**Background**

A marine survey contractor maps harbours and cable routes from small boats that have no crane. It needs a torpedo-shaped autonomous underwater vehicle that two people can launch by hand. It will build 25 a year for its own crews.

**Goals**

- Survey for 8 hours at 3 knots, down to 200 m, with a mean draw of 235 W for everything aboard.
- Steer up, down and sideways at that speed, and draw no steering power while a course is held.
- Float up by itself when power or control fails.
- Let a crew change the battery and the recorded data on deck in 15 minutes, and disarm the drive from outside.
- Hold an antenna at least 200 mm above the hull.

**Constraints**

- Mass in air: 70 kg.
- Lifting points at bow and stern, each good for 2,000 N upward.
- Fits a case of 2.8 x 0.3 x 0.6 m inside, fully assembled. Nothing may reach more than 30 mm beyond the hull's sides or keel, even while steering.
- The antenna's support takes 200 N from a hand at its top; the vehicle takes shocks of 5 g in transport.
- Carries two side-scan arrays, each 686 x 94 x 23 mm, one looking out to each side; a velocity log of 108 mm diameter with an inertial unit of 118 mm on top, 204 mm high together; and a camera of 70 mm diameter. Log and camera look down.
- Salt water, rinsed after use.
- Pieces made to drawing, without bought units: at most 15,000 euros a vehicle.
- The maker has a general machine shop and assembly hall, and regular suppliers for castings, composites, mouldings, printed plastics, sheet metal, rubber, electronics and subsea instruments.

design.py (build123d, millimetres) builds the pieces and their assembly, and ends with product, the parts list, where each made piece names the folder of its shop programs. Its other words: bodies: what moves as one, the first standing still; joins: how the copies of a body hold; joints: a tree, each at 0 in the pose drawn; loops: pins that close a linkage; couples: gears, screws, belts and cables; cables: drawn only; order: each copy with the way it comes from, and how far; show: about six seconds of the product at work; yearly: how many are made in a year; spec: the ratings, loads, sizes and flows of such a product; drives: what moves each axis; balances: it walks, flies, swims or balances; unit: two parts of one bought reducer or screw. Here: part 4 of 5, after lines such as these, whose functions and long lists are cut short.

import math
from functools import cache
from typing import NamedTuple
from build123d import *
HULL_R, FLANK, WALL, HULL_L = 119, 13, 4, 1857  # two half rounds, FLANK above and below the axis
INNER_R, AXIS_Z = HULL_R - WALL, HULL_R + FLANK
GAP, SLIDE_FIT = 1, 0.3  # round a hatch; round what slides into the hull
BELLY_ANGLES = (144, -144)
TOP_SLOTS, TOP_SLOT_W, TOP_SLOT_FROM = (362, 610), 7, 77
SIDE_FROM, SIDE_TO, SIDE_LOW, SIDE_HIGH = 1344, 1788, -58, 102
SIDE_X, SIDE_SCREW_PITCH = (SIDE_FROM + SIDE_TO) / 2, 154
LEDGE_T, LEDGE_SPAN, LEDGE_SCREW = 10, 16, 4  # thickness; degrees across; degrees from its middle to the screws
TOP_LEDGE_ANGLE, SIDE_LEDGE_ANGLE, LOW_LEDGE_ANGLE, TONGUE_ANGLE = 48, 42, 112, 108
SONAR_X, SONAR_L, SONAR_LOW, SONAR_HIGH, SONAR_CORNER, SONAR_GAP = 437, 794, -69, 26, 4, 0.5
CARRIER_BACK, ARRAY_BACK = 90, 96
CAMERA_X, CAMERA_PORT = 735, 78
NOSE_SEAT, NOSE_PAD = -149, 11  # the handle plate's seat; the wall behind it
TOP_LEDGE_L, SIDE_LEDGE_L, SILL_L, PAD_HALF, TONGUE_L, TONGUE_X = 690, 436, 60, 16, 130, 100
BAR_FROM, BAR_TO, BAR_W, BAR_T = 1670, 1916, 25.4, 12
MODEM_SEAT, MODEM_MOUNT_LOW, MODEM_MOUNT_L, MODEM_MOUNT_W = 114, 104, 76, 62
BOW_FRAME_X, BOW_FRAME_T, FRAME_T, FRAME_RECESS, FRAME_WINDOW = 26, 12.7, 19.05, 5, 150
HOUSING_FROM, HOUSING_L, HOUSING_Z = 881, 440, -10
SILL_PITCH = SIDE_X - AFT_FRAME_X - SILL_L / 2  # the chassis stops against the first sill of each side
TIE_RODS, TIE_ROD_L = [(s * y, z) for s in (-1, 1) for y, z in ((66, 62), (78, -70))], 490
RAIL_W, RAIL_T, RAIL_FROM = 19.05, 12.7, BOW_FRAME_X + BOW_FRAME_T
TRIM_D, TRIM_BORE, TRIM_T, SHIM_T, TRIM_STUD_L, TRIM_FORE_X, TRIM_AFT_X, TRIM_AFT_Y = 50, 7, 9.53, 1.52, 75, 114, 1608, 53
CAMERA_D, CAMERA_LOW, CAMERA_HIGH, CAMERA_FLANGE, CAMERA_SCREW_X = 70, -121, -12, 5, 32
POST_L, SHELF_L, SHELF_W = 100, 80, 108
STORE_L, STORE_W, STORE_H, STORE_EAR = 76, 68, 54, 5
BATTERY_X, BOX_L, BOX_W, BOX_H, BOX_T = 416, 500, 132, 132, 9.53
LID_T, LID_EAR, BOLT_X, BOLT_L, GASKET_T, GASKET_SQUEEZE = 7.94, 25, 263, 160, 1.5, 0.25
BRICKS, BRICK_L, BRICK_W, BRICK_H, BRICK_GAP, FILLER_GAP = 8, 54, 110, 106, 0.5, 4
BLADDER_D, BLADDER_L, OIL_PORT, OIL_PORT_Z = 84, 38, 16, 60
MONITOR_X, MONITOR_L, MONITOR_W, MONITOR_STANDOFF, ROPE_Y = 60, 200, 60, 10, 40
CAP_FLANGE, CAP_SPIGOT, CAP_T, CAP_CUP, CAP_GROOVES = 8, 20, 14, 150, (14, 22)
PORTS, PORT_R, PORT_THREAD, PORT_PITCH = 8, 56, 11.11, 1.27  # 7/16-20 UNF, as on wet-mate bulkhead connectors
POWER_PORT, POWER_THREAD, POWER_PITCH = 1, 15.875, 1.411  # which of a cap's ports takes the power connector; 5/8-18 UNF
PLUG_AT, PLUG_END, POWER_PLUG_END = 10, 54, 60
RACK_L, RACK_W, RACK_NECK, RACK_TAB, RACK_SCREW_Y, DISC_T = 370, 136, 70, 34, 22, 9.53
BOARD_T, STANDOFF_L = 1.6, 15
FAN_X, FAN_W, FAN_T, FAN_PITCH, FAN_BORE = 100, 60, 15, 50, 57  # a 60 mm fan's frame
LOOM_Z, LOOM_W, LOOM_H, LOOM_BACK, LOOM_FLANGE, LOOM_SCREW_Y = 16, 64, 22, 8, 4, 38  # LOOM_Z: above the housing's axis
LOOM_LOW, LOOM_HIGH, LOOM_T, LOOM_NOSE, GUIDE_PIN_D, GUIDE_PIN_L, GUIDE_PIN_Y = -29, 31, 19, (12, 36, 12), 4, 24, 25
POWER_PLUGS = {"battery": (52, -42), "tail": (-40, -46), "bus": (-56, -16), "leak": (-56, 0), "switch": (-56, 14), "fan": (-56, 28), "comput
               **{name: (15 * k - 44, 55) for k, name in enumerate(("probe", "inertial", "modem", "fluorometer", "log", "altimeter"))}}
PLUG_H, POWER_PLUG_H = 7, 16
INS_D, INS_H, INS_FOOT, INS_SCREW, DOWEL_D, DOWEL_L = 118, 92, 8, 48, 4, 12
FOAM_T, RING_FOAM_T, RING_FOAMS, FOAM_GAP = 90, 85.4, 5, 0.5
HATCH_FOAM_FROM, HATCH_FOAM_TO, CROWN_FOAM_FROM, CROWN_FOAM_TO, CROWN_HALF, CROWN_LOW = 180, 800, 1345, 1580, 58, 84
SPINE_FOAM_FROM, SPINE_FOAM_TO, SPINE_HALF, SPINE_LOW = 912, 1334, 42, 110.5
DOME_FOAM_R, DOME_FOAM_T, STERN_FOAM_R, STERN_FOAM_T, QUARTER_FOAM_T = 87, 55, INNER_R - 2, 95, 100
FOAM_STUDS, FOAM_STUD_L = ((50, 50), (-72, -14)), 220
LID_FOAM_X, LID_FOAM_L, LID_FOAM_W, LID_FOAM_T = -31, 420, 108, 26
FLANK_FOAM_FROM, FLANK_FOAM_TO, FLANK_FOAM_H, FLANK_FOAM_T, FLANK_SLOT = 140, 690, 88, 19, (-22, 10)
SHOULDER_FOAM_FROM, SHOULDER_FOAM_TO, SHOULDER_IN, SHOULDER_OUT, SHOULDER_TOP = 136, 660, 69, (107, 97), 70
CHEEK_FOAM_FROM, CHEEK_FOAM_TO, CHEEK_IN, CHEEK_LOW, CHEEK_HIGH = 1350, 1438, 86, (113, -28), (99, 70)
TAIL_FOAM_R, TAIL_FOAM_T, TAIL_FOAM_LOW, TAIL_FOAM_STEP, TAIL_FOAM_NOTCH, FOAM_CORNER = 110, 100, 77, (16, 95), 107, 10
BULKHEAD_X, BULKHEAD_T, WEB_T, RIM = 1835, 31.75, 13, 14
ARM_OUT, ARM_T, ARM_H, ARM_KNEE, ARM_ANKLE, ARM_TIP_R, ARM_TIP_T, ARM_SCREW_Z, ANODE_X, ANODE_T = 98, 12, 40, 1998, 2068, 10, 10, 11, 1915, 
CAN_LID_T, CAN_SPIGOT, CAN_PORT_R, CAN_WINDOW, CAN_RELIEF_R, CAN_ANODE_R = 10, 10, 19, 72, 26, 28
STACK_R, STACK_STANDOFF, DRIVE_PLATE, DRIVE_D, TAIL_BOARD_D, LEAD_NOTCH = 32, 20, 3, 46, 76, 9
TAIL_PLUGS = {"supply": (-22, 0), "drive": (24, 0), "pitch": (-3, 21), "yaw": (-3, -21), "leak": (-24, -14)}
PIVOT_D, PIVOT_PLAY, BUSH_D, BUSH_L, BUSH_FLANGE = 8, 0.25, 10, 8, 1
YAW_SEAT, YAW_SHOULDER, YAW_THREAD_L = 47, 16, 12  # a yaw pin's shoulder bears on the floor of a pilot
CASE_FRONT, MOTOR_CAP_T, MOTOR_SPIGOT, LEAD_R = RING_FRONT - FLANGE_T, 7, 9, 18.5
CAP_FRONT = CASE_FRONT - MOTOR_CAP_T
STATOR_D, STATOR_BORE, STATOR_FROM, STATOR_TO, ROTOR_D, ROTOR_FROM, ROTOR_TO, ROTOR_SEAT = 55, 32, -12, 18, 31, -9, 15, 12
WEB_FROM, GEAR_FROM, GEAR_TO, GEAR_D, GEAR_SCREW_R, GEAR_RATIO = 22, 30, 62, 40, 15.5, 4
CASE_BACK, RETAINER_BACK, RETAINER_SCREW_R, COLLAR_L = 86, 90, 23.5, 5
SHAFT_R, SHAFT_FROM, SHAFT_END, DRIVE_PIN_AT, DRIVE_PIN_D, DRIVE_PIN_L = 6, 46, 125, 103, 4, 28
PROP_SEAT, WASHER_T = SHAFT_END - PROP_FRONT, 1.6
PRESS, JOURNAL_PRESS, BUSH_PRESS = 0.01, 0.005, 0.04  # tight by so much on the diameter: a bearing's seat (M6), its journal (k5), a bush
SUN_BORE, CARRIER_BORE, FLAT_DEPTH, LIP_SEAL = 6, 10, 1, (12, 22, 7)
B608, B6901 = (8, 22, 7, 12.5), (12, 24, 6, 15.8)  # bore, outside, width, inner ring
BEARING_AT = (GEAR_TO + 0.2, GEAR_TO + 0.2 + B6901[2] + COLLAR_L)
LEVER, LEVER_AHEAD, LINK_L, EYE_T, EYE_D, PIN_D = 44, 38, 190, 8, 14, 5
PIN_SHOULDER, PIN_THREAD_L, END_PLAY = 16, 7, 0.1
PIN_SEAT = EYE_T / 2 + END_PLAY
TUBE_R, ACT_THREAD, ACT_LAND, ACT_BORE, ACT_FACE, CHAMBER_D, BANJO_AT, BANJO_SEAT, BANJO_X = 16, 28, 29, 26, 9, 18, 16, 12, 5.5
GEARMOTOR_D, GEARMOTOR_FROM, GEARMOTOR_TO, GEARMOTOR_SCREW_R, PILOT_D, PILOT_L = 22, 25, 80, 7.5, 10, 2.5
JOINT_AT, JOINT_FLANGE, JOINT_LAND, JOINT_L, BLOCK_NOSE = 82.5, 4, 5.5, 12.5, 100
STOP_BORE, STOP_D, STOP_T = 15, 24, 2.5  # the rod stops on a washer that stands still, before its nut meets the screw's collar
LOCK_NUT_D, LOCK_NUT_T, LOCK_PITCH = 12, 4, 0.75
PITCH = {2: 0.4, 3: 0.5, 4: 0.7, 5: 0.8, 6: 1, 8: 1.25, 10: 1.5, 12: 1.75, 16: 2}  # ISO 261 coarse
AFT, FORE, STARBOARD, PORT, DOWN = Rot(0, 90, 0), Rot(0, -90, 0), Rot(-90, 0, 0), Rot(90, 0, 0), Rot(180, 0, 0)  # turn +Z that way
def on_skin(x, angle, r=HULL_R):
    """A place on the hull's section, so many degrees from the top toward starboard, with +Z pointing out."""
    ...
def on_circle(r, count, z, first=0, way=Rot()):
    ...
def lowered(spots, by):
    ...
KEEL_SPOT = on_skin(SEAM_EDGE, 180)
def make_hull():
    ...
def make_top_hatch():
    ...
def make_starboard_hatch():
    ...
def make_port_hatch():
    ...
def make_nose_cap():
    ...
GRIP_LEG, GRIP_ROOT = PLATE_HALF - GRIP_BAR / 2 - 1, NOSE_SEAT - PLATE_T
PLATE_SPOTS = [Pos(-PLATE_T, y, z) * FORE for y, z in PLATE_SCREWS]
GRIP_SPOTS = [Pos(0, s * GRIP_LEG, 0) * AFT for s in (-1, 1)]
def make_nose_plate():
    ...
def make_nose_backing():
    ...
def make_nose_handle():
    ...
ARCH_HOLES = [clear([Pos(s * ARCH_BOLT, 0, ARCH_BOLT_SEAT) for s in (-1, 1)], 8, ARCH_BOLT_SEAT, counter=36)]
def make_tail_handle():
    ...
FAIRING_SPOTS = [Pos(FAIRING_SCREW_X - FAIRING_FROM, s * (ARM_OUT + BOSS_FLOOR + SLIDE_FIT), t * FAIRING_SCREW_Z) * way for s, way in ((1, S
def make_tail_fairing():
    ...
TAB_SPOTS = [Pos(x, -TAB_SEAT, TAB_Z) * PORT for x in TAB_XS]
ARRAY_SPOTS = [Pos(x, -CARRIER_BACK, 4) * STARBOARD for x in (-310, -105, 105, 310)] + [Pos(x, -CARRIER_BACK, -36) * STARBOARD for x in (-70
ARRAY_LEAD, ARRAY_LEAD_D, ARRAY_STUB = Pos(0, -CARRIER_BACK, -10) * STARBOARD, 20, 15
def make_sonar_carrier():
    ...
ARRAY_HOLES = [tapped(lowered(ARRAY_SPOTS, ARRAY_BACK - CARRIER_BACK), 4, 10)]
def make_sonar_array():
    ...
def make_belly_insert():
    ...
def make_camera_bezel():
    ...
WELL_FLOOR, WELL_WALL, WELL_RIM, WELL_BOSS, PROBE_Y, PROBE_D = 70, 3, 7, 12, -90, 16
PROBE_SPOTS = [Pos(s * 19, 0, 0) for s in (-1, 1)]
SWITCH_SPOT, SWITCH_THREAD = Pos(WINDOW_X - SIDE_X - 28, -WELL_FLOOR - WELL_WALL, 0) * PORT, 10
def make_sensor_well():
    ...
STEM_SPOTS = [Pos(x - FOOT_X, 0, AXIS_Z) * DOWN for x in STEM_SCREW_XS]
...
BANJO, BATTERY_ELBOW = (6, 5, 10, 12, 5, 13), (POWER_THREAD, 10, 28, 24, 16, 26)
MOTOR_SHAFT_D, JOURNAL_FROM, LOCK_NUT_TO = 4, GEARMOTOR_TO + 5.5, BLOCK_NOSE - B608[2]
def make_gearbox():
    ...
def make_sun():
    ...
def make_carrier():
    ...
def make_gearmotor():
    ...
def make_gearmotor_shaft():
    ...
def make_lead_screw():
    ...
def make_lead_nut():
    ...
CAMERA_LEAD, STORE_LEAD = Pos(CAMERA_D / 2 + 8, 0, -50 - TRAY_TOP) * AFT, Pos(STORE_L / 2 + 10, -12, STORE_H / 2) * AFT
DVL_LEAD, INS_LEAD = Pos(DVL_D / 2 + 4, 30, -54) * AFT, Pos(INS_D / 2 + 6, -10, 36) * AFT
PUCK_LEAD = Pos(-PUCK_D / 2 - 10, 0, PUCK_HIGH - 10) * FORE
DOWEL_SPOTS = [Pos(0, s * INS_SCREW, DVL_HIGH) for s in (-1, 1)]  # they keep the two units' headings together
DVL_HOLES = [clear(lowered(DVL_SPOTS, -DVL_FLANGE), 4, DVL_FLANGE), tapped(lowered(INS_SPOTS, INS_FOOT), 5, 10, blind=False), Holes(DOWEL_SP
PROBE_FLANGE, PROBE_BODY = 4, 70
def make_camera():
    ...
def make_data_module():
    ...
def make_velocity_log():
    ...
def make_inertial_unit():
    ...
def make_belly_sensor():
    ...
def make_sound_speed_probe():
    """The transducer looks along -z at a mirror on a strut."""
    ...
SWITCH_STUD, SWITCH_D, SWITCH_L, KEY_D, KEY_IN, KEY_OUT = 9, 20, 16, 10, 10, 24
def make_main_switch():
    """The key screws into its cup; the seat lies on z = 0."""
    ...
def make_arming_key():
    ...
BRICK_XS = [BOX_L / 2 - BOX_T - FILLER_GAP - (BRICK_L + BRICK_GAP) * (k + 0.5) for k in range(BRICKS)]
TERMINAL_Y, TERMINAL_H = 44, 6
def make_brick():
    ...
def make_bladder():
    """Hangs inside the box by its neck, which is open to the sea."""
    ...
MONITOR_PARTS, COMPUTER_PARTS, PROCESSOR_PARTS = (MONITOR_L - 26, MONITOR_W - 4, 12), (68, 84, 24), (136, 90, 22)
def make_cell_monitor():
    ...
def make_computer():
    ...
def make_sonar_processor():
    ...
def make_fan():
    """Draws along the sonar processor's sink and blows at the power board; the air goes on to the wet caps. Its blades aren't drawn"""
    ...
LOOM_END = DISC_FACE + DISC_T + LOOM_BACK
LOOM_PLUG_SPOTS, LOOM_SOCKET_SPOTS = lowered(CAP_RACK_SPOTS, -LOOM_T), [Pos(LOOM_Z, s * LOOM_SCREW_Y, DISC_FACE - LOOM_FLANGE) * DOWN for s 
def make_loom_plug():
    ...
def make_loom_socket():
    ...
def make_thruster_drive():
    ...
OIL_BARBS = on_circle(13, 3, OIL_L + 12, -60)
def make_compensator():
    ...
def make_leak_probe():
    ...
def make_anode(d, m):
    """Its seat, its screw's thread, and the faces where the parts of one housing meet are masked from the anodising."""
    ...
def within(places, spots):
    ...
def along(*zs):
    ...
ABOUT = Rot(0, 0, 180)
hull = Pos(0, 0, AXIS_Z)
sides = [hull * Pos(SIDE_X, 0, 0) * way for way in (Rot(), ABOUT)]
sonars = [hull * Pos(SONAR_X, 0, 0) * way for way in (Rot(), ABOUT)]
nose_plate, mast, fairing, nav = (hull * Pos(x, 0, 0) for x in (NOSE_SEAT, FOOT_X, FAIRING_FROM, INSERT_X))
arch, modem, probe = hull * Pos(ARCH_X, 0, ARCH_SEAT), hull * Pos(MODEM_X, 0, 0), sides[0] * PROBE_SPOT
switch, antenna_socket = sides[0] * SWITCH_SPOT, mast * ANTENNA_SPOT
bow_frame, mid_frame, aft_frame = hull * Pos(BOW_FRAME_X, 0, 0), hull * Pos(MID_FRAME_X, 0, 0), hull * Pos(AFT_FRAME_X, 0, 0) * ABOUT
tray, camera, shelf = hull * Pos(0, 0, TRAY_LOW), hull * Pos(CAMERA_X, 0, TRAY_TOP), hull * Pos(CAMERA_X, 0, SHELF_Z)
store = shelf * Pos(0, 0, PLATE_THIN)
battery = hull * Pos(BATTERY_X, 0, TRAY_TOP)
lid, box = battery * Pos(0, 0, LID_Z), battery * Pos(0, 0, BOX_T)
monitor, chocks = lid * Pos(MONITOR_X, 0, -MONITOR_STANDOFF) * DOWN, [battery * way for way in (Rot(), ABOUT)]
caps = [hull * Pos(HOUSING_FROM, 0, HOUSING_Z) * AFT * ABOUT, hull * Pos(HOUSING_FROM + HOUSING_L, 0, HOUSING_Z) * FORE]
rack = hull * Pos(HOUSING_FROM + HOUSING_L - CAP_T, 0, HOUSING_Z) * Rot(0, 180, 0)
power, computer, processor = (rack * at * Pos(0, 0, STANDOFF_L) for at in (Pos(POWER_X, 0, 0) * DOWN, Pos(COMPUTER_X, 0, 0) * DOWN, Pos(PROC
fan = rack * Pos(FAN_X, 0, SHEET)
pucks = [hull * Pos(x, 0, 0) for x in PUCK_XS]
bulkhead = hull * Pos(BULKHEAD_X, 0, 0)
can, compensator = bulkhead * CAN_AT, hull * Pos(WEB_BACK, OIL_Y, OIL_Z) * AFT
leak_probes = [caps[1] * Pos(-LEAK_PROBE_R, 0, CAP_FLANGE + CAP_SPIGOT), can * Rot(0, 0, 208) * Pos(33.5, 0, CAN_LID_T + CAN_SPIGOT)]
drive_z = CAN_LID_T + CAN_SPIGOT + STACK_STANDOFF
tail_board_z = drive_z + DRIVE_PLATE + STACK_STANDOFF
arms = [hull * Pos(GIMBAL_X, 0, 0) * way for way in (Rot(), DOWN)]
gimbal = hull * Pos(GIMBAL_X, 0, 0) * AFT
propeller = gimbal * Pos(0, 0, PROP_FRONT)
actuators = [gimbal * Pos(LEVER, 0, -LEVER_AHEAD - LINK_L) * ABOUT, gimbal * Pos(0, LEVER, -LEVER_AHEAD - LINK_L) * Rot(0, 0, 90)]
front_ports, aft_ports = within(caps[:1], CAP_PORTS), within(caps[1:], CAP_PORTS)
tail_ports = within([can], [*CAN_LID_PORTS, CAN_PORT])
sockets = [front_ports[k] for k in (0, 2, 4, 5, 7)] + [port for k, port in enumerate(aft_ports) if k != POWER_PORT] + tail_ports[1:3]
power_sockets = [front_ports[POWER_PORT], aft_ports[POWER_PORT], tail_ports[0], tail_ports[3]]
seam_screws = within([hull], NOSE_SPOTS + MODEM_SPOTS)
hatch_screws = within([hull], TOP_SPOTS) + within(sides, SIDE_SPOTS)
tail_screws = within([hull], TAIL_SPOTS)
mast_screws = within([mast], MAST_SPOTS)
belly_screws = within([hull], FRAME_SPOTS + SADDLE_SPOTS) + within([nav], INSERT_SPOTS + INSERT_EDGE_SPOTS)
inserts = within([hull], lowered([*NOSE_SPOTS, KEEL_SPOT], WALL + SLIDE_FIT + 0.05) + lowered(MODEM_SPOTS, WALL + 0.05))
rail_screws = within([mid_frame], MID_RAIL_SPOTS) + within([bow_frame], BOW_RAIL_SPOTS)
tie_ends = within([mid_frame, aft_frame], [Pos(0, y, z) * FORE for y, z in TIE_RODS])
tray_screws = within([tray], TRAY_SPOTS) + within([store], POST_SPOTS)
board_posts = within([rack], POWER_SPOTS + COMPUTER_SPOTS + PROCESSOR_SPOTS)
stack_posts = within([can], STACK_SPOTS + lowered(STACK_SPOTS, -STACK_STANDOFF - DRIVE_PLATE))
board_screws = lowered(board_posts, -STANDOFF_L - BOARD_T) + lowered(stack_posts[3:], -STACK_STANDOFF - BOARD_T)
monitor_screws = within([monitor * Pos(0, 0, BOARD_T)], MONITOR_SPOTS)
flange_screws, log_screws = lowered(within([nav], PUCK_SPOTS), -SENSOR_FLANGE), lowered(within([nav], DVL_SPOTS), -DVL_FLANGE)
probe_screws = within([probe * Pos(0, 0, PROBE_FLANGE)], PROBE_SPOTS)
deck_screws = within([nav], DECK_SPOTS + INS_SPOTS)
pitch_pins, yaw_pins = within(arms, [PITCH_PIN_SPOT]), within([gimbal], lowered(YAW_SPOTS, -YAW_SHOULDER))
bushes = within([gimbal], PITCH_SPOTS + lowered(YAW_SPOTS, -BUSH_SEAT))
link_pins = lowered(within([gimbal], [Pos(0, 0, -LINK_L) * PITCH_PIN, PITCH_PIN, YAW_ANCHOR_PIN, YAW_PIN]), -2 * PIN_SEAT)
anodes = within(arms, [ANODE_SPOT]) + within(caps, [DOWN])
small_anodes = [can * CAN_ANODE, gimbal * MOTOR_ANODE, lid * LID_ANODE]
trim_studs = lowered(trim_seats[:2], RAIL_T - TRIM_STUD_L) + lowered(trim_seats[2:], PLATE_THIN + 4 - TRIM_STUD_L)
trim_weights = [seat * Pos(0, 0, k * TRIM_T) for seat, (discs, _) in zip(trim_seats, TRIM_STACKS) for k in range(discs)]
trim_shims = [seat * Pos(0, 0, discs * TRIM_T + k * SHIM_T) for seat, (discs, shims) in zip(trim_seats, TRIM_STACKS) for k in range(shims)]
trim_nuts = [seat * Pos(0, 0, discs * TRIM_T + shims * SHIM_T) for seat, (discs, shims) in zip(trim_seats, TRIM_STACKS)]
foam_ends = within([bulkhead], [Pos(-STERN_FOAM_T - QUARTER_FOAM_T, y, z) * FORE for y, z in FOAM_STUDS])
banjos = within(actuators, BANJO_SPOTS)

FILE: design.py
if __name__ == "__main__":
    top_ledge, side_ledge, sill, pitch_pin = make_top_ledge(), make_side_ledge(), make_sill(), make_pitch_pin()
    carrier, array, sonar_rail, keel_rail = make_sonar_carrier(), make_sonar_array(), make_sonar_rail(), make_keel_rail()

    trim_weight, ring_foam, main_cap, saddle = make_trim_weight(), make_ring_foam(), make_main_cap(), make_saddle()
    battery_side, battery_end, brick, tail_arm = make_battery_side(), make_battery_end(), make_brick(), make_tail_arm()
    actuator_can, actuator_block, actuator_tube, actuator_rod = make_actuator_can(), make_actuator_block(), make_actuator_tube(), make_actuator_rod()
    socket_, plug, power_socket, power_plug_ = make_socket(), make_plug(SOCKET_D, PLUG_END), make_power_socket(), make_plug(POWER_SOCKET_D, POWER_PLUG_END)
    belly_sensor, flank_foam, shoulder_foam, tail_foam = make_belly_sensor(), make_flank_foam(), make_shoulder_foam(), make_tail_foam()
    tongue, nut_strip, chock, trim_shim = make_hatch_tongue(), make_nut_strip(), make_battery_chock(), make_trim_shim()
    assembly = Compound(children=[
        hull * make_hull(),  # Hull-1
        hull * make_top_hatch(),  # Top hatch-1
        sides[0] * make_port_hatch(),  # Port hatch-1
        sides[1] * make_starboard_hatch(),  # Starboard hatch-1
        *[hull * Pos(sum(TOP_SLOTS) / 2, 0, 0) * way * on_skin(0, -TOP_LEDGE_ANGLE, 0) * top_ledge for way in (Rot(), ABOUT)],  # Top ledge
        *[side * on_skin(0, -SIDE_LEDGE_ANGLE, 0) * side_ledge for side in sides],  # Side ledge
        *[side * on_skin(k * SILL_PITCH, -LOW_LEDGE_ANGLE, 0) * sill for side in sides for k in (-1, 0, 1)],  # Sill
        *[side * on_skin(s * TONGUE_X, -TONGUE_ANGLE, 0) * tongue for side in sides for s in (-1, 1)],  # Hatch tongue
        mast * make_mast_backing(),  # Mast backing-1
        hull * Pos(BAR_FROM, 0, 0) * make_handle_bar(),  # Handle backing-1
        hull * make_nose_cap(),  # Nose cap-1
        nose_plate * make_nose_plate(),  # Nose plate-1
        nose_plate * Pos(NOSE_PAD, 0, 0) * make_nose_backing(),  # Nose backing-1
        hull * Pos(GRIP_ROOT, 0, 0) * make_nose_handle(),  # Nose handle-1
        arch * make_tail_handle(),  # Tail handle-1
        fairing * make_tail_fairing(),  # Tail fairing-1
        *[at * carrier for at in sonars],  # Sonar carrier
        *[at * array for at in sonars],  # Sonar array
        nav * make_belly_insert(),  # Belly insert-1
        hull * Pos(CAMERA_X, 0, 0) * make_camera_bezel(),  # Camera bezel-1
        sides[0] * make_sensor_well(),  # Sensor well-1
        probe * make_sound_speed_probe(),  # Sound speed probe-1
        switch * make_main_switch(),  # Main switch-1
        switch * Pos(0, 0, -WELL_WALL) * DOWN * make_nut(SWITCH_THREAD, 16, 5),  # Switch nut-1
        switch * make_arming_key(),  # Arming key-1
        mast * make_mast_foot(),  # Mast foot-1
        mast * make_mast_stem(),  # Mast stem-1
        mast * make_mast_head(),  # Mast head-1
        mast * make_antenna(),  # Antenna-1
        antenna_socket * make_antenna_plug(),  # Antenna plug-1
        modem * make_modem_mount(),  # Modem mount-1
        modem * Pos(0, 0, MODEM_SEAT) * make_modem(),  # Acoustic modem-1

        bow_frame * make_bow_frame(),  # Bow frame-1
        mid_frame * make_mid_frame(),  # Mid frame-1
        aft_frame * make_aft_frame(),  # Aft frame-1
        *[hull * Pos(RAIL_FROM, y, z) * way * sonar_rail for (y, z), way in zip(RAIL_ENDS, (PORT, STARBOARD))],  # Sonar rail
        *[hull * Pos(RAIL_FROM, y, z) * keel_rail for y, z in RAIL_ENDS[2:]],  # Keel rail
        tray * make_tray(),  # Battery tray-1
        *[at * chock for at in chocks],  # Battery chock
        *[at * trim_weight for at in trim_weights],  # Trim weight
        *[at * trim_shim for at in trim_shims],  # Trim shim
        camera * make_camera(),  # Camera-1
        shelf * make_shelf(),  # Shelf-1
        store * make_data_module(),  # Data module-1
        bow_frame * Pos(-FOAM_T, 0, 0) * make_dome_foam(),  # Dome foam-1
        bow_frame * make_nose_foam(),  # Nose foam-1
        hull * Pos(RAIL_FROM, 0, 0) * make_bow_foam(),  # Bow foam-1
        *[hull * Pos(SONAR_X, s * (CARRIER_BACK - GAP - FLANK_FOAM_T / 2), 0) * flank_foam for s in (-1, 1)],  # Flank foam
        *[hull * Pos((SHOULDER_FOAM_FROM + SHOULDER_FOAM_TO) / 2, 0, 0) * way * shoulder_foam for way in (ABOUT, Rot())],  # Shoulder foam
        hull * Pos(HATCH_FOAM_FROM, 0, 0) * make_hatch_foam(),  # Hatch foam-1
        *[mid_frame * Pos(FRAME_T + FOAM_GAP + k * (RING_FOAM_T + FOAM_GAP), 0, 0) * ring_foam for k in range(RING_FOAMS)],  # Ring foam
        hull * Pos(SPINE_FOAM_FROM, 0, 0) * make_spine_foam(),  # Spine foam-1
        hull * Pos(CROWN_FOAM_FROM, 0, 0) * make_crown_foam(),  # Crown foam-1
        nav * make_deck_foam(),  # Deck foam-1
        hull * Pos(CHEEK_FOAM_FROM, 0, 0) * make_cheek_foam(),  # Cheek foam-1
        bulkhead * Pos(-STERN_FOAM_T, 0, 0) * make_quarter_foam(),  # Quarter foam-1
        bulkhead * make_stern_foam(),  # Stern foam-1
        *[bulkhead * Pos(BULKHEAD_T + TAIL_FOAM_T / 2, 0, 0) * way * tail_foam for way in (Rot(), Rot(0, 180, 0))],  # Tail foam

        battery * make_battery_floor(),  # Battery floor-1
        *[box * Pos(0, s * BOX_Y, 0) * battery_side for s in (-1, 1)],  # Battery side
        *[box * Pos(s * BOX_X, 0, 0) * battery_end for s in (-1, 1)],  # Battery end
        box * Pos(0, 0, BOX_H) * make_battery_gasket(),  # Battery gasket-1
        lid * make_battery_lid(),  # Battery lid-1
        lid * Pos(LID_FOAM_X, 0, LID_T) * make_lid_foam(),  # Lid foam-1
        *[box * Pos(x, 0, 0) * Rot(0, 0, 180 * k) * brick for k, x in enumerate(BRICK_XS)],  # Cell brick
        monitor * make_cell_monitor(),  # Cell monitor-1
        box * Pos(BOX_T - BOX_L / 2, 0, OIL_PORT_Z) * AFT * make_bladder(),  # Oil bladder-1
        box * Pos(BOX_L / 2, 0, OIL_PORT_Z) * AFT * fitting(OIL_PORT, 8, 21, 5, 12, 5),  # Filler plug-1
        lid * LID_VALVE * fitting(OIL_PORT, 7.5, 19, 6, 16, 16),  # Relief valve-1
        lid * LID_PORT * make_elbow(*BATTERY_ELBOW),  # Battery connector-1

        caps[0] * Pos(0, 0, CAP_FLANGE) * make_main_tube(),  # Main housing tube-1
        *[at * main_cap for at in caps],  # Main housing cap
        *[at * make_o_ring(165, 3) for at in within(caps, along(*CAP_GROOVES))],  # Housing O-ring
        rack * make_rack(),  # Rack-1
        rack * Pos(RACK_L, 0, 0) * make_rack_disc(),  # Rack disc-1
        power * make_power_board(),  # Power board-1
        computer * make_computer(),  # Computer-1
        processor * make_sonar_processor(),  # Sonar processor-1
        fan * make_fan(),  # Fan-1
        caps[0] * make_loom_plug(),  # Loom plug-1
        caps[0] * make_loom_socket(),  # Loom socket-1
        *[at * make_leak_probe() for at in leak_probes],  # Leak probe
        front_ports[6] * fitting(PORT_THREAD, PORT_STUB, 19, 8, 18, 26),  # Depth sensor-1
        *[at * fitting(PORT_THREAD, PORT_STUB, 16, 6, 12, 12) for at in (front_ports[3], can * CAN_RELIEF)],  # Vacuum plug
        *[at * socket_ for at in sockets],  # Bulkhead connector
        *[at * plug for at in sockets],  # Cable plug
        *[at * power_socket for at in power_sockets],  # Power connector
        *[at * power_plug_ for at in power_sockets],  # Power plug

        *[nav * way * saddle for way in (Rot(), ABOUT)],  # Saddle
        *[nav * way * on_skin(0, BELLY_ANGLES[1] + LEDGE_SCREW, 0) * nut_strip for way in (Rot(), ABOUT)],  # Nut strip
        nav * make_deck(),  # Sensor deck-1
        nav * make_velocity_log(),  # Doppler velocity log-1
        nav * make_inertial_unit(),  # Inertial unit-1
        *[at * make_dowel(DOWEL_D, DOWEL_L) for at in within([nav], lowered(DOWEL_SPOTS, DOWEL_L / 2))],  # Heading dowel
        pucks[0] * belly_sensor,  # Altimeter-1
        pucks[1] * belly_sensor,  # Fluorometer-1

        bulkhead * make_bulkhead(),  # Tail bulkhead-1
        *[at * tail_arm for at in arms],  # Tail arm
        hull * Pos(ANCHOR_X, PIN_SEAT, -LEVER) * make_pitch_anchor(),  # Pitch anchor-1
        can * make_can_lid(),  # Controller lid-1
        can * make_can(),  # Controller can-1
        can * Pos(0, 0, CAN_LID_T + CAN_SPIGOT - 4.5) * make_o_ring(76.4, 2),  # Controller O-ring-1
        can * Pos(0, 0, drive_z) * make_thruster_drive(),  # Thruster drive-1
        can * Pos(0, 0, tail_board_z) * make_tail_board(),  # Tail board-1
        compensator * make_compensator(),  # Oil compensator-1
        *[at * make_anode(26, 5) for at in anodes],  # Anode
        *[at * make_anode(16, 4) for at in small_anodes],  # Small anode

        gimbal * make_gimbal_ring(),  # Gimbal ring-1
        gimbal * make_yoke(),  # Yoke-1
        gimbal * make_pitch_lug(),  # Pitch lug-1
        gimbal * make_yaw_arm(),  # Yaw arm-1
        gimbal * make_pivot_body(),  # Pivot body-1
        gimbal * make_yaw_horn(),  # Yaw horn-1
        *[at * make_pivot_bush() for at in bushes],  # Pivot bush
        *[at * pitch_pin for at in pitch_pins],  # Pitch pin
        *[at * make_shoulder_screw(PIVOT_D, YAW_SHOULDER, 6, YAW_THREAD_L) for at in yaw_pins],  # Pivot pin
        *[at * make_shoulder_screw(PIN_D, PIN_SHOULDER, 4, PIN_THREAD_L) for at in link_pins],  # Actuator pin

        gimbal * make_motor_case(),  # Motor housing-1
        gimbal * make_motor_cap(),  # Motor cap-1
        gimbal * Pos(0, 0, CASE_FRONT + MOTOR_SPIGOT - 4) * make_o_ring(51.4, 2),  # Motor cap O-ring-1
        gimbal * sleeve(STATOR_BORE, STATOR_D - 0.06, STATOR_FROM, STATOR_TO),  # Thruster stator-1
        gimbal * sleeve(ROTOR_SEAT, ROTOR_D, ROTOR_FROM, ROTOR_TO),  # Thruster rotor-1
        gimbal * make_rotor_shaft(),  # Rotor shaft-1
        *[at * make_outer_ring(B608) for at in within([gimbal], along(CASE_FRONT, WEB_FROM)) + within(actuators, along(BLOCK_NOSE - B608[2]))],  # Bearing outer ring
        *[at * make_inner_ring(B608) for at in within([gimbal], along(CASE_FRONT, WEB_FROM)) + within(actuators, along(BLOCK_NOSE - B608[2]))],  # Bearing inner ring
        gimbal * make_gearbox(),  # Gearbox case-1
        gimbal * make_sun(),  # Gearbox sun-1
        gimbal * make_carrier(),  # Gearbox carrier-1
        gimbal * make_retainer(),  # Bearing retainer-1
        gimbal * Pos(0, 0, CASE_BACK - 6) * make_o_ring(36.4, 2),  # Retainer O-ring-1
        *[at * make_outer_ring(B6901) for at in within([gimbal], along(*BEARING_AT))],  # Shaft bearing outer ring
        *[at * make_inner_ring(B6901) for at in within([gimbal], along(*BEARING_AT))],  # Shaft bearing inner ring
        gimbal * sleeve(*LIP_SEAL[:2], RETAINER_BACK - LIP_SEAL[2], RETAINER_BACK),  # Shaft seal-1
        gimbal * make_seal_plate(),  # Seal plate-1
        gimbal * make_propeller_shaft(),  # Propeller shaft-1
        gimbal * Pos(-DRIVE_PIN_L / 2, 0, DRIVE_PIN_AT) * AFT * make_dowel(DRIVE_PIN_D, DRIVE_PIN_L),  # Drive pin-1
        gimbal * MOTOR_LEAD * fitting(12, 12, 15, 6, 13, 18),  # Motor penetrator-1
        gimbal * MOTOR_OIL * fitting(6, 6, 9, 4, 5, 14),  # Oil barb-1
        gimbal * make_duct(),  # Duct-1
        propeller * make_propeller(),  # Propeller-1

        *[at * actuator_can for at in actuators],  # Actuator can
        *[at * actuator_block for at in actuators],  # Actuator block
        *[at * actuator_tube for at in actuators],  # Actuator tube
        *[at * actuator_rod for at in actuators],  # Actuator rod
        *[at * make_gearmotor() for at in actuators],  # Steering gearmotor
        *[at * make_gearmotor_shaft() for at in actuators],  # Gearmotor shaft
        *[at * make_lead_screw() for at in actuators],  # Lead screw
        *[at * make_lead_nut() for at in actuators],  # Lead nut
        *[at * sleeve(B608[0], LOCK_NUT_D, LOCK_NUT_TO - LOCK_NUT_T, LOCK_NUT_TO) for at in actuators],  # Bearing lock nut
        *[at * sleeve(STOP_BORE, STOP_D, BLOCK_NOSE, BLOCK_NOSE + STOP_T) for at in actuators],  # Stop washer
        *[at * make_o_ring(26.3, 1.5) for at in within(actuators, along(CAN_MOUTH - 3, TUBE_MOUTH + 3))],  # Actuator O-ring
        *[at * make_o_ring(11.6, 2) for at in within(actuators, along(ROD_SEAL_AT))],  # Rod O-ring
        *[at * make_rod_end() for at in within(actuators, along(LINK_L))],  # Rod end
        *[at * make_nut(5, 8, 2.5) for at in within(actuators, along(ROD_TO))],  # Rod end nut
        *[at * PORT * sleeve(PIN_D + 0.04, PIN_D + 2 + BUSH_PRESS, -EYE_T / 2, EYE_T / 2) for at in actuators],  # Eye bush
        *[at * make_elbow(*BANJO) for at in banjos],  # Banjo fitting

        *[at * make_button_screw(5, 12) for at in seam_screws],  # Skin screw
        *[at * make_button_screw(5, 16) for at in tail_screws + hatch_screws],  # Long skin screw
        hull * KEEL_SPOT * make_sunk_screw(5, 12),  # Keel screw-1
        *[at * make_button_screw(5, 20) for at in mast_screws],  # Mast screw
        *[at * make_sunk_screw(6, 30) for at in within([mast], STEM_SPOTS)],  # Stem screw
        *[at * make_sunk_screw(4, 16) for at in belly_screws],  # Belly screw
        *[at * sleeve(5, 6, -8, 0) for at in inserts],  # Insert
        *[at * sleeve(4, 5, -8, 0) for at in within([probe], PROBE_SPOTS)],  # Probe insert
        *[at * make_cap_screw(4, 12) for at in within(sonars, ARRAY_SPOTS) + probe_screws + log_screws],  # Sensor screw
        *[at * make_cap_screw(4, 10) for at in flange_screws],  # Flange screw
        *[at * make_cap_screw(4, 30) for at in within(sonars, TAB_SPOTS)],  # Tab screw
        *[at * make_sunk_screw(6, 30) for at in within([nose_plate], PLATE_SPOTS)],  # Nose plate screw
        *[at * make_sunk_screw(8, 25) for at in within([nose_plate], GRIP_SPOTS)],  # Nose handle screw
        *[at * make_button_screw(8, 20) for at in within([arch], ARCH_HOLES[0].spots)],  # Tail handle screw
        *[at * make_cap_screw(5, 16) for at in within([fairing], FAIRING_SPOTS) + deck_screws],  # Frame screw
        *[at * make_cap_screw(5, 20) for at in rail_screws],  # Rail screw
        *[at * make_cap_screw(5, 16) for at in lowered(anodes, -ANODE_T)],  # Anode screw
        *[at * make_cap_screw(4, 16) for at in lowered(small_anodes, -ANODE_T)],  # Small anode screw
        *[at * make_cap_screw(4, 20) for at in within([lid], LID_SPOTS)],  # Lid screw
        *[at * make_cap_screw(4, 16) for at in within([modem], MODEM_FOOT_SPOTS)],  # Modem screw
        *[at * make_sunk_screw(4, 10) for at in tray_screws],  # Tray screw
        *[hull * Pos(HOUSING_FROM + (HOUSING_L + TIE_ROD_L) / 2, y, z) * AFT * make_rod(TIE_ROD_L) for y, z in TIE_RODS],  # Tie rod
        *[at * sleeve(6.4, 12, 0, WASHER_T) for at in tie_ends],  # Tie rod washer
        *[at * make_nut(6, 10, 5.2, 1.8) for at in lowered(tie_ends, -WASHER_T)],  # Tie rod nut
        *[bulkhead * Pos(WEB_T, y, z) * AFT * make_rod(FOAM_STUD_L) for y, z in FOAM_STUDS],  # Foam stud
        *[at * sleeve(6.4, 18, 0, WASHER_T) for at in foam_ends],  # Foam washer
        *[at * make_nut(6, 10, 5.2, 1.8) for at in lowered(foam_ends, -WASHER_T)],  # Foam nut
        *[at * make_clinch_nut() for at in within([tray], CLINCH_SPOTS) + within([nav], DECK_CLINCH_SPOTS)],  # Clinch nut
        *[lid * Pos(s * BOLT_X, 0, LID_T) * make_cap_screw(6, BOLT_L) for s in (-1, 1)],  # Battery bolt
        *[at * make_cap_screw(4, 35) for at in within(chocks, CHOCK_SPOTS)],  # Chock screw
        *[at * make_rod(TRIM_STUD_L) for at in trim_studs],  # Trim stud
        *[at * make_nut(6, 10, 5.2, 1.8) for at in trim_nuts],  # Trim nut
        *[at * make_standoff(4, POST_L, 16) for at in within([camera], lowered(POST_SPOTS, -CAMERA_FLANGE))],  # Shelf post
        *[at * make_thumb_screw() for at in within([store], lowered(STORE_SPOTS, -STORE_EAR))],  # Thumb screw
        *[at * make_cap_screw(4, 10) for at in within([rack], RACK_SPOTS[:2])],  # Rack screw
        *[at * make_cap_screw(4, 12) for at in within([rack], RACK_SPOTS[2:]) + within(caps[:1], LOOM_SOCKET_SPOTS)],  # Disc screw
        *[at * make_cap_screw(4, 25) for at in within(caps[:1], LOOM_PLUG_SPOTS)],  # Loom screw
        *[at * make_cap_screw(4, 20) for at in within([rack], lowered(FAN_SPOTS, -FAN_T))],  # Fan screw
        *[at * make_standoff(3, STANDOFF_L, 6) for at in board_posts],  # Board standoff
        *[at * make_standoff(3, STACK_STANDOFF, 6) for at in stack_posts],  # Stack standoff
        *[at * make_standoff(3, MONITOR_STANDOFF, 4.5) for at in within([monitor], lowered(MONITOR_SPOTS, MONITOR_STANDOFF))],  # Monitor standoff
        *[at * make_cap_screw(3, 6) for at in board_screws + monitor_screws],  # Board screw
        *[at * make_sunk_screw(4, 30) for at in within([bulkhead], CAN_SPOTS)],  # Controller screw
        *[at * make_sunk_screw(4, 25) for at in within([bulkhead], ANCHOR_SPOTS)],  # Anchor screw
        *[at * make_sunk_screw(4, 20) for at in within([bulkhead], OIL_SPOTS)],  # Compensator screw
        *[at * make_sunk_screw(5, 25) for at in within([bulkhead], ARM_SPOTS)],  # Arm screw
        *[at * make_cap_screw(3, 10) for at in within([can], CLOSING_SPOTS) + within([gimbal], CLOSE_SPOTS)],  # Closing screw
        *[at * make_cap_screw(5, 20) for at in within([gimbal], YOKE_SPOTS)],  # Yoke screw
        *[at * make_sunk_screw(3, 6) for at in within([gimbal], RING_SPOTS)],  # Ring screw
        *[at * make_sunk_screw(4, 16) for at in within([gimbal], LINK_SPOTS)],  # Lug screw
        *[at * make_cap_screw(4, 40) for at in within([gimbal], HORN_SPOTS)],  # Horn screw
        *[at * make_cap_screw(4, 25) for at in within([gimbal], MOUNT_SPOTS[2:])],  # Motor screw
        *[at * make_cap_screw(3, 16) for at in within([gimbal], GEAR_SPOTS + RETAINER_SPOTS)],  # Thruster screw
        *[at * make_cap_screw(4, 20) for at in within([gimbal], DUCT_SPOTS)],  # Duct screw
        propeller * Pos(0, 0, PROP_SEAT) * sleeve(6.4, 18, 0, WASHER_T),  # Propeller washer-1
        propeller * Pos(0, 0, PROP_SEAT + WASHER_T) * make_cap_screw(6, 12),  # Propeller screw-1

        *[at * make_cap_screw(2, 6) for at in within(actuators, BLOCK_SPOTS)],  # Gearmotor screw
    ])

# ---------------------------------------------------------------- cables, hoses and cords

BEND = 3.4  # a cable's radius, in diameters
BLUE_JACKET, BLACK_JACKET, RED_WIRE, GREY_WIRE, BOND_WIRE, HOSE = "#1f5fd0 plastic", "black rubber", "red plastic", "grey plastic", "green plastic", "#d9c98a plastic"


def xyz(vector):
    return [round(v, 4) + 0.0 for v in vector]


def cable(d, finish, start, corners, end, frame=hull, on="hull", to=None):
    """Leaves both fittings along their +Z and rounds the corners of its way. to: the body of its far end, if the last stretch hangs free."""
    r = BEND * d
    way = [start.position, (start * Pos(0, 0, r)).position, *((frame * Pos(*c)).position for c in corners), (end * Pos(0, 0, r)).position, end.position]
    through, come = [(way[0], start.z_axis.direction)], start.z_axis.direction
    for corner, after in zip(way[1:-1], way[2:]):
        go = (after - corner).normalized()
        turn = come.get_angle(go)
        if 1 < turn < 179:
            reach = r * math.tan(math.radians(turn / 2))
            through += [(corner - come * reach, come), (corner + go * reach, go)]
            come = go
    through = through[:-2] if to else through
    points = [[on, xyz(at), xyz(heading)] for k, (at, heading) in enumerate(through) if not k or min((at - other).length for other in (through[k - 1][0], way[-1])) > 1]
    return {"d": d, "finish": finish, "through": [*points, [to or on, xyz(way[-1]), xyz(-end.z_axis.direction)]]}


def outside(port, end=PLUG_END):
    return port * Pos(0, 0, end)


def inside(port, aside=0):
    return port * Pos(0, aside, -PORT_STUB) * DOWN


def spout(place, elbow):
    return place * Pos(0, -elbow[5], elbow[3] / 2) * PORT


def power_plug(name, aside=0):
    return power * Pos(*POWER_PLUGS[name], BOARD_T + (POWER_PLUG_H if aside else PLUG_H)) * Pos(0, aside, 0)


def tail_plug(name, high=PLUG_H):
    return can * Pos(*TAIL_PLUGS[name], tail_board_z + BOARD_T + high)


def edge_plug(board, size, end, y):
    """On the +X (1) or -X (-1) edge of a bought board's parts, in the board's own frame."""
    return board * Pos(end * size[0] / 2, y, size[2] / 2 + 2) * (AFT if end > 0 else FORE)


def side_plug(board, size, x, side):
    return board * Pos(x, side * size[1] / 2, size[2] / 2 + 2) * (STARBOARD if side > 0 else PORT)


def into_loom(d, finish, k, aside=0):
    """From a port of the front cap to the nearest side of the loom's plug."""
    x, y, _ = CAP_PORTS[k].position
    z = PORT_STUB + BEND * d
    end = Pos(x + aside, math.copysign(LOOM_W / 2, y), z) * (STARBOARD if y > 0 else PORT) if abs(y) > abs(x) else Pos(LOOM_HIGH if x > 0 else LOOM_LOW, y, z) * (AFT if x > 0 else FORE)
    return cable(d, finish, caps[0] * Pos(x + aside, y, PORT_STUB), [], caps[0] * end)


def loom(y, z):
    """A place on the back of the loom's socket."""
    return caps[0] * Pos(LOOM_Z + z, -y, LOOM_END)


def terminal(k, side):
    return box * Pos(BRICK_XS[k], side * TERMINAL_Y, BRICK_H + TERMINAL_H / 2)


def drive_plug(angle):
    return can * Rot(0, 0, angle) * Pos(DRIVE_D / 2, 0, drive_z + DRIVE_PLATE + 7) * AFT


POLES = ((RED_WIRE, 1), (BLACK_JACKET, -1))
wet_leads = [
    cable(10, BLUE_JACKET, spout(lid * LID_PORT, BATTERY_ELBOW), [(722, -78, 66)], outside(front_ports[POWER_PORT], POWER_PLUG_END)),
    cable(6, BLACK_JACKET, camera * CAMERA_LEAD, [(802, 43, 49), (806, 84, 29)], outside(front_ports[4])),
    cable(7, BLUE_JACKET, sonars[1] * ARRAY_LEAD * Pos(-ARRAY_LEAD_D / 2, 0, ARRAY_STUB - 6) * FORE, [(760, 80, -18)], outside(front_ports[5])),
    cable(7, BLUE_JACKET, sonars[0] * ARRAY_LEAD * Pos(ARRAY_LEAD_D / 2, 0, ARRAY_STUB - 6) * AFT, [(760, -80, -18)], outside(front_ports[2])),
    cable(6, BLACK_JACKET, antenna_socket * Pos(0, 0, AERIAL_PLUG[1]), [(893, 0, 296), (851, 0, 136), (851, 0, 108), (806, 12, 84)], outside(front_ports[7])),
    cable(6, BLACK_JACKET, store * STORE_LEAD, [(845, -3, -98), (805, -32, -103)], outside(front_ports[0])),
    cable(6, BLACK_JACKET, modem * Pos(0, 0, MODEM_MOUNT_LOW - 14) * DOWN, [(1560, 66, 58), (1440, 72, 52)], outside(aft_ports[0])),
    cable(10, BLUE_JACKET, outside(aft_ports[POWER_PORT], POWER_PLUG_END), [(1450, 82, 10), (1550, 82, 10)], outside(tail_ports[3], POWER_PLUG_END)),
    cable(6, BLACK_JACKET, outside(aft_ports[2]), [(1430, 84, -32), (1545, 84, -28), (1572, 36, -22)], pucks[0] * PUCK_LEAD),
    cable(6, BLUE_JACKET, outside(aft_ports[3]), [(1440, 70, -52), (1570, 76, -52)], nav * DVL_LEAD),
    cable(4, BLACK_JACKET, outside(aft_ports[4]), [(1415, -48, -6)], switch * Pos(0, 0, -SWITCH_STUD) * DOWN),
    cable(6, BLACK_JACKET, outside(aft_ports[5]), [(1435, -72, -46), (1545, -66, -48), (1580, -18, -56), (1611, -17, -56), (1642, -36, -54), (1672, -37, -52)], pucks[1] * PUCK_LEAD),
    cable(6, BLACK_JACKET, outside(aft_ports[6]), [(1425, -80, 46), (1560, -82, 52), (1634, -84, 50)], probe * Pos(0, 0, PROBE_BODY)),
    cable(6, BLUE_JACKET, outside(aft_ports[7]), [(1450, -68, 56), (1575, -64, 44)], nav * INS_LEAD),
    cable(9, BLUE_JACKET, outside(tail_ports[0], POWER_PLUG_END), [(1965, -50, 62)], gimbal * MOTOR_LEAD * Pos(0, 0, 18), to="thruster"),
    cable(4, BLACK_JACKET, outside(tail_ports[1]), [(1985, -4, 30), (1985, 24, 34)], spout(banjos[2], BANJO), to="yaw actuator"),
    cable(4, BLACK_JACKET, outside(tail_ports[2]), [(1960, -46, 14), (1960, -30, -14)], spout(banjos[1], BANJO), to="pitch actuator"),
]
bonds = [  # the actuators hang on polymer bushes; these wires tie them to the arms' anodes
    cable(2, BOND_WIRE, anodes[1] * Pos(0, 0, ANODE_T + 5), [(1935, -60, -8), (1925, -30, -16)], banjos[1] * Pos(0, 0, BANJO[3]), to="pitch actuator"),
    cable(2, BOND_WIRE, anodes[0] * Pos(0, 0, ANODE_T + 5), [(1950, 64, 0), (1990, 70, 26)], banjos[3] * Pos(0, 0, BANJO[3]), to="yaw actuator"),
]
hoses = [
    cable(5, HOSE, compensator * OIL_BARBS[0], [(1985, -56, -74), (1975, -28, -70)], spout(banjos[0], BANJO), to="pitch actuator"),
    cable(5, HOSE, compensator * OIL_BARBS[1], [(1990, -56, -40)], gimbal * MOTOR_OIL * Pos(0, 0, 14), to="thruster"),
    cable(5, HOSE, compensator * OIL_BARBS[2], [(2005, -20, -6), (2005, 20, 46), (1980, 46, 50)], spout(banjos[3], BANJO), to="yaw actuator"),
]
housing_leads = [
    *(into_loom(3, colour, POWER_PORT, 3.6 * s) for colour, s in POLES), into_loom(2, GREY_WIRE, POWER_PORT), into_loom(2, GREY_WIRE, 6), *(into_loom(4, GREY_WIRE, k) for k in (0, 2, 4, 5, 7)),
    cable(3, RED_WIRE, loom(8, 6), [(985, 18, 38), (1110, 34, 42)], power_plug("battery", 3.6)),
    cable(3, BLACK_JACKET, loom(13, 6), [(985, 25, 36), (1110, 44, 39)], power_plug("battery", -3.6)),
    cable(4, GREY_WIRE, loom(2, -3), [], edge_plug(computer, COMPUTER_PARTS, 1, -6)),
    cable(2, GREY_WIRE, loom(-5, -3), [], edge_plug(computer, COMPUTER_PARTS, 1, 6)),
    cable(2, GREY_WIRE, loom(-10, -3), [], edge_plug(computer, COMPUTER_PARTS, 1, 14)),
    *(cable(4, GREY_WIRE, loom(27 * s, -4), [(958.6, 60 * s, -30)], edge_plug(processor, PROCESSOR_PARTS, 1, 20 * s)) for s in (-1, 1)),
    *(cable(4, GREY_WIRE, loom(21 * s, 6), [(958.6, 76 * s, -18)], edge_plug(processor, PROCESSOR_PARTS, 1, 38 * s)) for s in (-1, 1)),
    cable(4, BLUE_JACKET, side_plug(computer, COMPUTER_PARTS, -23, -1), [(1060, 75, 19), (1060, 75, -41)], side_plug(processor, PROCESSOR_PARTS, 27, 1)),
    cable(3, RED_WIRE, inside(aft_ports[POWER_PORT], 3.6), [(1275, 46, 36)], power_plug("tail", 3.6)),
    cable(3, BLACK_JACKET, inside(aft_ports[POWER_PORT], -3.6), [(1275, 54, 34)], power_plug("tail", -3.6)),
    cable(2, GREY_WIRE, inside(aft_ports[POWER_PORT]) * Pos(4, 0, 0), [(1280, 30, 20)], power_plug("bus")),
    cable(3, GREY_WIRE, inside(aft_ports[0]), [(1220, -38, 44)], power_plug("modem")),
    cable(3, GREY_WIRE, inside(aft_ports[7]), [(1245, -44, 34)], power_plug("inertial")),
    cable(3, GREY_WIRE, inside(aft_ports[6]), [(1272, -54, 24)], power_plug("probe")),
    cable(3, GREY_WIRE, inside(aft_ports[5]), [(1220, -75, -30), (1196, -76, 24)], power_plug("fluorometer")),
    cable(3, GREY_WIRE, inside(aft_ports[3]), [(1210, -60, -52), (1185, -76, -24), (1181, -76, 24)], power_plug("log")),
    cable(3, GREY_WIRE, inside(aft_ports[2]), [(1260, 48, -46), (1182, -56, -46), (1170, -76, -24), (1166, -76, 24)], power_plug("altimeter")),
    cable(2, RED_WIRE, inside(aft_ports[4]), [(1288, -42, -40), (1288, -42, 20)], power_plug("switch")),
    cable(2, GREY_WIRE, leak_probes[0] * Pos(0, 0, 4), [(1282, 42, -50), (1284, 42, 4), (1275, 14, 26)], power_plug("leak")),
    cable(2, RED_WIRE, fan * Pos(-FAN_W / 2, -16, FAN_T / 2) * FORE, [(1282, -45, -21), (1282, -45, 22)], power_plug("fan")),
    cable(4, GREY_WIRE, edge_plug(computer, COMPUTER_PARTS, -1, 22), [(1115, -22, 28)], power_plug("computer")),
    cable(3, RED_WIRE, side_plug(processor, PROCESSOR_PARTS, -56, -1), [(1143, -75, -41), (1151, -76, 24)], power_plug("sonar")),
]
battery_leads = [
    *(cable(4, RED_WIRE, terminal(k, (-1) ** k) * FORE * Pos(0, 0, 5), [], terminal(k + 1, (-1) ** k) * AFT * Pos(0, 0, 5)) for k in range(BRICKS - 1)),
    *(cable(1, GREY_WIRE, terminal(k, (-1) ** k) * Pos(0, 0, TERMINAL_H / 2), [], side_plug(monitor, MONITOR_PARTS, 78 - 26 * k, -(-1) ** k)) for k in range(BRICKS - 1)),
    *(cable(1, BLUE_JACKET, box * Pos(x + 14, 35 * (-1) ** k, BRICK_H), [], side_plug(monitor, MONITOR_PARTS, 84 - 24 * k, -(-1) ** k) * Pos(0, 2 * (-1) ** k, 0)) for k, x in enumerate(BRICK_XS)),  # thermistors
    cable(3, RED_WIRE, terminal(0, -1) * STARBOARD * Pos(0, 0, 5), [], edge_plug(monitor, MONITOR_PARTS, 1, 14)),
    cable(3, BLACK_JACKET, terminal(BRICKS - 1, -1) * STARBOARD * Pos(0, 0, 5), [], edge_plug(monitor, MONITOR_PARTS, -1, 14)),
    *(cable(3, colour, lid * LID_PORT * Pos(0, 3.6 * s, -BATTERY_ELBOW[1]) * DOWN, [], edge_plug(monitor, MONITOR_PARTS, 1, -14 - 3.6 * s)) for colour, s in POLES),
    cable(2, GREY_WIRE, lid * LID_PORT * Pos(0, 0, -BATTERY_ELBOW[1]) * DOWN, [], edge_plug(monitor, MONITOR_PARTS, 1, -14)),
    *(cable(5, "orange plastic", lid * Pos(x, -ROPE_Y, 0), [(x, y, LID_T + 24) for y in (-ROPE_Y, ROPE_Y)], lid * Pos(x, ROPE_Y, 0), lid) for x in (-BOLT_X, BOLT_X)),
]


def slack_loop(r, z, first, last):
    """Corners of a turn under the controller can's floor: it lets the can stand off its lid while the leads are plugged in."""
    return [(Rot(0, 0, angle) * Pos(r, 0, z)).position for angle in range(first, last + 1, 45)]


tail_leads = [
    *(cable(2.8, colour, inside(tail_ports[3], 3.6 * s), [*slack_loop(30 - 3 * s, 92.5, 45, 315), (35, -2 * s, 88)], drive_plug(-4 * s), can) for colour, s in POLES),
    cable(2.6, GREY_WIRE, inside(tail_ports[3]) * Pos(4, 0, 0), slack_loop(22, 87, 135, 495), tail_plug("supply", POWER_PLUG_H - 5), can),
    cable(2, GREY_WIRE, tail_plug("drive"), [(37.6, 0, 78.4), (37.6, 0, 58)], drive_plug(13), can),
    cable(7, BLUE_JACKET, inside(tail_ports[0]), [], can * Pos(CAN_PORT_R, 0, drive_z) * DOWN),
    cable(2.4, GREY_WIRE, inside(tail_ports[2]), [(-15, 29, 34), (-19, 31, 80)], tail_plug("pitch"), can),
    cable(2.4, GREY_WIRE, inside(tail_ports[1]), [(-15, -29, 34), (-17, -34, 80)], tail_plug("yaw"), can),
    cable(1.5, GREY_WIRE, leak_probes[1] * Pos(0, 0, 4), [(-22, -28, 34), (-23, -28, 77)], tail_plug("leak"), can),
    *(cable(2.8, colour, at * Pos(0, 0, -12) * DOWN, [], at * Pos(0, 0, CAP_FRONT - STATOR_FROM), on="thruster")
      for colour, at in zip((RED_WIRE, BLACK_JACKET, BLUE_JACKET, GREY_WIRE), within([gimbal * MOTOR_LEAD], on_circle(2.2, 4, 0)))),
    *(cable(1.5, GREY_WIRE, banjo * Pos(0, 0, -BANJO[1]) * DOWN, [], banjo * Pos(0, BANJO_AT - GEARMOTOR_FROM, -BANJO[1] - 1.5 * BEND) * STARBOARD, on=f"{name} actuator") for name, banjo in (("pitch", banjos[1]), ("yaw", banjos[2]))),
]
cables = wet_leads + bonds + hoses + housing_leads + battery_leads + tail_leads

# ---------------------------------------------------------------- the product

YELLOW, BLACK, PALE = "#ffd000 paint", "black paint", "#e6eefa plastic"
LAMINATE, ALUMINIUM, SHEET_ALLOY, STAINLESS = "phenolic laminate", "aluminium 6061-T6", "aluminium 5052-H32", "stainless steel 316"
ANODISED, HARD_ANODISED = "black anodised aluminium", "dark grey anodised aluminium"
X, Y, Z, MINUS_X, MINUS_Y, MINUS_Z = [1, 0, 0], [0, 1, 0], [0, 0, 1], [-1, 0, 0], [0, -1, 0], [0, 0, -1]


def made(material, finish, *names):
    return {n: {"folder": n.lower().replace(" ", "_"), "material": material, "finish": finish} for n in names}


def unit(name, grams, finish="black plastic", material="acetal (POM)", threads=()):
    return {"bought": name, "grams": grams, "finish": finish, "material": material} | ({"threads": list(threads)} if threads else {})


def a4(name):
    return {"bought": name, "material": STAINLESS, "finish": "stainless steel"}


def thread(male, d, start, end, pitch=0, on=Pos()):
    return {"male": male, "d": d, "pitch": pitch or PITCH[d], "from": xyz((on * Pos(0, 0, start)).position), "to": xyz((on * Pos(0, 0, end)).position)}


def threads_of(table):
    return [{"male": False, "d": h.d, "pitch": h.pitch, "from": xyz(s.position), "to": xyz((s * Pos(0, 0, -h.depth)).position)} for h in table if h.pitch for s in h.spots]


def copies(name, *numbers):
    return [f"{name}-{k}" for k in numbers]


def run(name, first, last):
    return copies(name, *range(first, last + 1))


def put(names, way=None, travel=60):
    step = {"put": [names] if isinstance(names, str) else names}
    return step | ({"from": way, "travel": travel} if way else {})


def each(name, spots, first=1, travel=45, sign=1):
    """Steps that bring each copy in along its own spot; those that come the same way go in together."""
    ways = {}
    for k, spot in enumerate(spots, first):
        ways.setdefault(tuple(xyz(spot.z_axis.direction * sign)), []).append(f"{name}-{k}")
    return [put(names, list(way), travel) for way, names in ways.items()]


def group(name, *steps):
    return {"group": name, "steps": list(steps)}


def plugged(first, last):  # a plug is listed with its socket, but mated once its lead is laid
    return [*each("Bulkhead connector", sockets[first - 1:last], first), *each("Cable plug", sockets[first - 1:last], first)]


def powered(k):
    return [*each("Power connector", power_sockets[k - 1:k], k), *each("Power plug", power_sockets[k - 1:k], k)]


def protected(k):
    return [*each("Small anode", small_anodes[k - 1:k], k, 20), *each("Small anode screw", small_anodes[k - 1:k], k, 20)]


def trimmed(name, spots):
    """Each is lifted off its stud, and leaves by the top hatch or by a side hatch."""
    steps = []
    for k, spot in enumerate(spots, 1):
        stud = min(trim_studs, key=lambda top: (top.position - spot.position).length).position
        up = round(stud.Z - spot.position.Z + 2, 2)
        way = [[80, -stud.Y, up], [80, -stud.Y, 320]] if stud.X < BATTERY_X else [[0, math.copysign(120, stud.Y), up]]
        steps.append({"put": [f"{name}-{k}"], "path": [[0, 0, up], *way]})
    return steps


def hooked(name, side):
    """A side hatch goes in leaning out, its tongues behind the hull, and is then swung shut."""
    edge = hull * Pos(SIDE_X, side * math.sqrt(INNER_R**2 - (SIDE_LOW + GAP + FLANK) ** 2), SIDE_LOW + GAP)
    return {"put": [name], "turn": {"at": xyz(edge.position), "axis": X, "angle": -10 * side}, "path": [[0, 4.3 * side, 10], [0, 100 * side, 10]]}


PORT_STUD = thread(True, PORT_THREAD, 0, -PORT_STUB, PORT_PITCH)
THRUSTER_MOTOR = "frameless brushless motor with Hall sensors, 30 V 500 W 6000 rpm, 0.8 N m"
GEARBOX, LEAD_SCREW = "planetary gearbox 40 mm, 4:1", "lead screw Tr8x2 with machined end and bronze nut"
GEARMOTOR = "geared brushless motor 22 mm for oil at 30 bar, 24 V 1 A, 20:1, 0.28 N m at 560 rpm, gearhead 0.6 N m peak, with absolute multi-turn encoder"
LOOM = "floating blind-mate rack connector with guide pins, 2 x 40 A and 48 x 3 A"

pieces = {
    **made(LAMINATE, YELLOW, "Hull", "Top hatch", "Port hatch", "Starboard hatch"),
    **made(LAMINATE, "dark grey plastic", "Top ledge", "Side ledge", "Sill", "Hatch tongue", "Nut strip", "Mast backing", "Bow frame", "Mid frame", "Aft frame", "Saddle", "Tail bulkhead"),
    **made("ASA", YELLOW, "Nose cap", "Tail fairing"),
    **made("ASA", "black plastic", "Sensor well", "Modem mount"),
    **made("ASA", BLACK, "Mast head", "Propeller"),
    **made("ASA", "#f57c00 paint", "Mast stem"),
    **made("ASA", "#0a2fa0 paint", "Duct"),
    **made("ASA", "#77778c plastic", "Belly insert", "Camera bezel"),
    **made(LAMINATE, "black plastic", "Sonar carrier"),
    **made("acetal (POM)", "black plastic", "Pivot body"),
    **made("acetal (POM)", "white plastic", "Rack disc", "Battery chock"),
    **made("PPSU", "#c47d0a plastic", "Gimbal ring"),
    **made("PVC", "dark grey plastic", "Battery floor", "Battery side", "Battery end"),
    **made("rubber NBR", "black rubber", "Battery gasket"),
    **made("foam", "#e8dfb8 plastic", "Dome foam", "Nose foam", "Bow foam", "Flank foam", "Shoulder foam", "Lid foam", "Hatch foam", "Ring foam", "Spine foam", "Crown foam", "Deck foam",
           "Cheek foam", "Quarter foam", "Stern foam", "Tail foam"),
    **made(ALUMINIUM, BLACK, "Nose handle", "Nose plate", "Tail handle", "Mast foot"),
    **made(ALUMINIUM, ANODISED, "Battery lid"),
    **made(ALUMINIUM, HARD_ANODISED, "Nose backing", "Handle backing", "Sonar rail", "Keel rail", "Shelf", "Sensor deck", "Main housing tube", "Main housing cap", "Tail arm", "Pitch anchor", "Controller lid",
           "Controller can", "Yoke", "Pitch lug", "Yaw arm", "Yaw horn", "Motor housing", "Motor cap", "Bearing retainer", "Seal plate", "Actuator can", "Actuator block", "Actuator tube"),
    **made(SHEET_ALLOY, "anodised aluminium", "Battery tray", "Rack"),
    **made(STAINLESS, "stainless steel", "Trim weight", "Trim shim", "Rotor shaft", "Propeller shaft", "Actuator rod", "Pitch pin"),
    **made("FR4", "green", "Power board", "Tail board"),

    "Sonar array": unit("multi-aperture side-scan sonar array, potted, 300 m", 2100, PALE, threads=threads_of(ARRAY_HOLES)),
    "Antenna": unit("potted antenna: GNSS, Iridium, Wi-Fi and strobe, with sealed socket", 180, PALE, "ASA", [thread(True, AERIAL_SOCKET[0], GAP, AERIAL_SOCKET[1], 0.5, ANTENNA_SPOT)]),
    "Antenna plug": unit("keyed sealed miniature plug, 10 mm, with locking sleeve", 6, "stainless steel", STAINLESS, [thread(False, AERIAL_SOCKET[0], GAP, AERIAL_SOCKET[1], 0.5)]),
    "Acoustic modem": unit("acoustic modem transducer, potted, 12 V 10 W", 300, material="TPU", threads=threads_of(MODEM_HOLES)),
    "Sound speed probe": unit("sound speed and temperature probe, 12 V 0.3 W", 220, "dark grey plastic"),
    "Camera": unit("subsea HD camera with window, 12 V 4 W, 300 m", 800),
    "Data module": unit("potted solid-state data module, 1 TB, 12 V 3 W", 600),
    "Doppler velocity log": unit("four-beam Doppler velocity log, 1 MHz, 12 V 2 W, 300 m", 1400, "dark grey plastic", threads=threads_of(DVL_HOLES)),
    "Inertial unit": unit("fibre-optic inertial navigation unit, 12 V 12 W, 300 m", 2900, "#1d4f9c paint", ALUMINIUM),
    "Altimeter": unit("subsea altimeter, 12 V 2 W", 300),
    "Fluorometer": unit("turbidity and fluorescence sensor, 12 V 1 W", 280),
    "Cell brick": unit("lithium polymer battery brick potted in polyurethane, 3.7 V 90 Ah 333 Wh, with thermistor", 1500 + 200, "#3a2c26 plastic", "TPU"),  # with an eighth of the box's oil, which isn't drawn
    "Cell monitor": unit("8-cell protection and balancing board, 40 A, with fuse, 8 thermistor inputs, leak trace and RS-485", 160, "red plastic", "FR4"),
    "Oil bladder": unit("oil compensation bladder, M16x1.5 neck", 90, "black rubber", "rubber NBR", [thread(True, OIL_PORT, 0, -BOX_T, 1.5)]),
    "Filler plug": unit("sealing plug M16x1.5", 8, threads=[thread(True, OIL_PORT, 0, -8, 1.5)]),
    "Relief valve": unit("relief and bleed valve M16x1.5, opens at 0.35 bar, with O-ring", 10, threads=[thread(True, OIL_PORT, 0, -7.5, 1.5)]),
    "Battery connector": unit("low-profile wet-mate connector with plug, 2 x 40 A and 2 x 5 A, 5/8-18, with O-ring", 110, "black rubber", STAINLESS, [thread(True, POWER_THREAD, 0, -BATTERY_ELBOW[1], POWER_PITCH)]),
    "Computer": unit("PC/104 vehicle computer with heat sink, 5 V 8 W", 220, "green plastic", "FR4"),
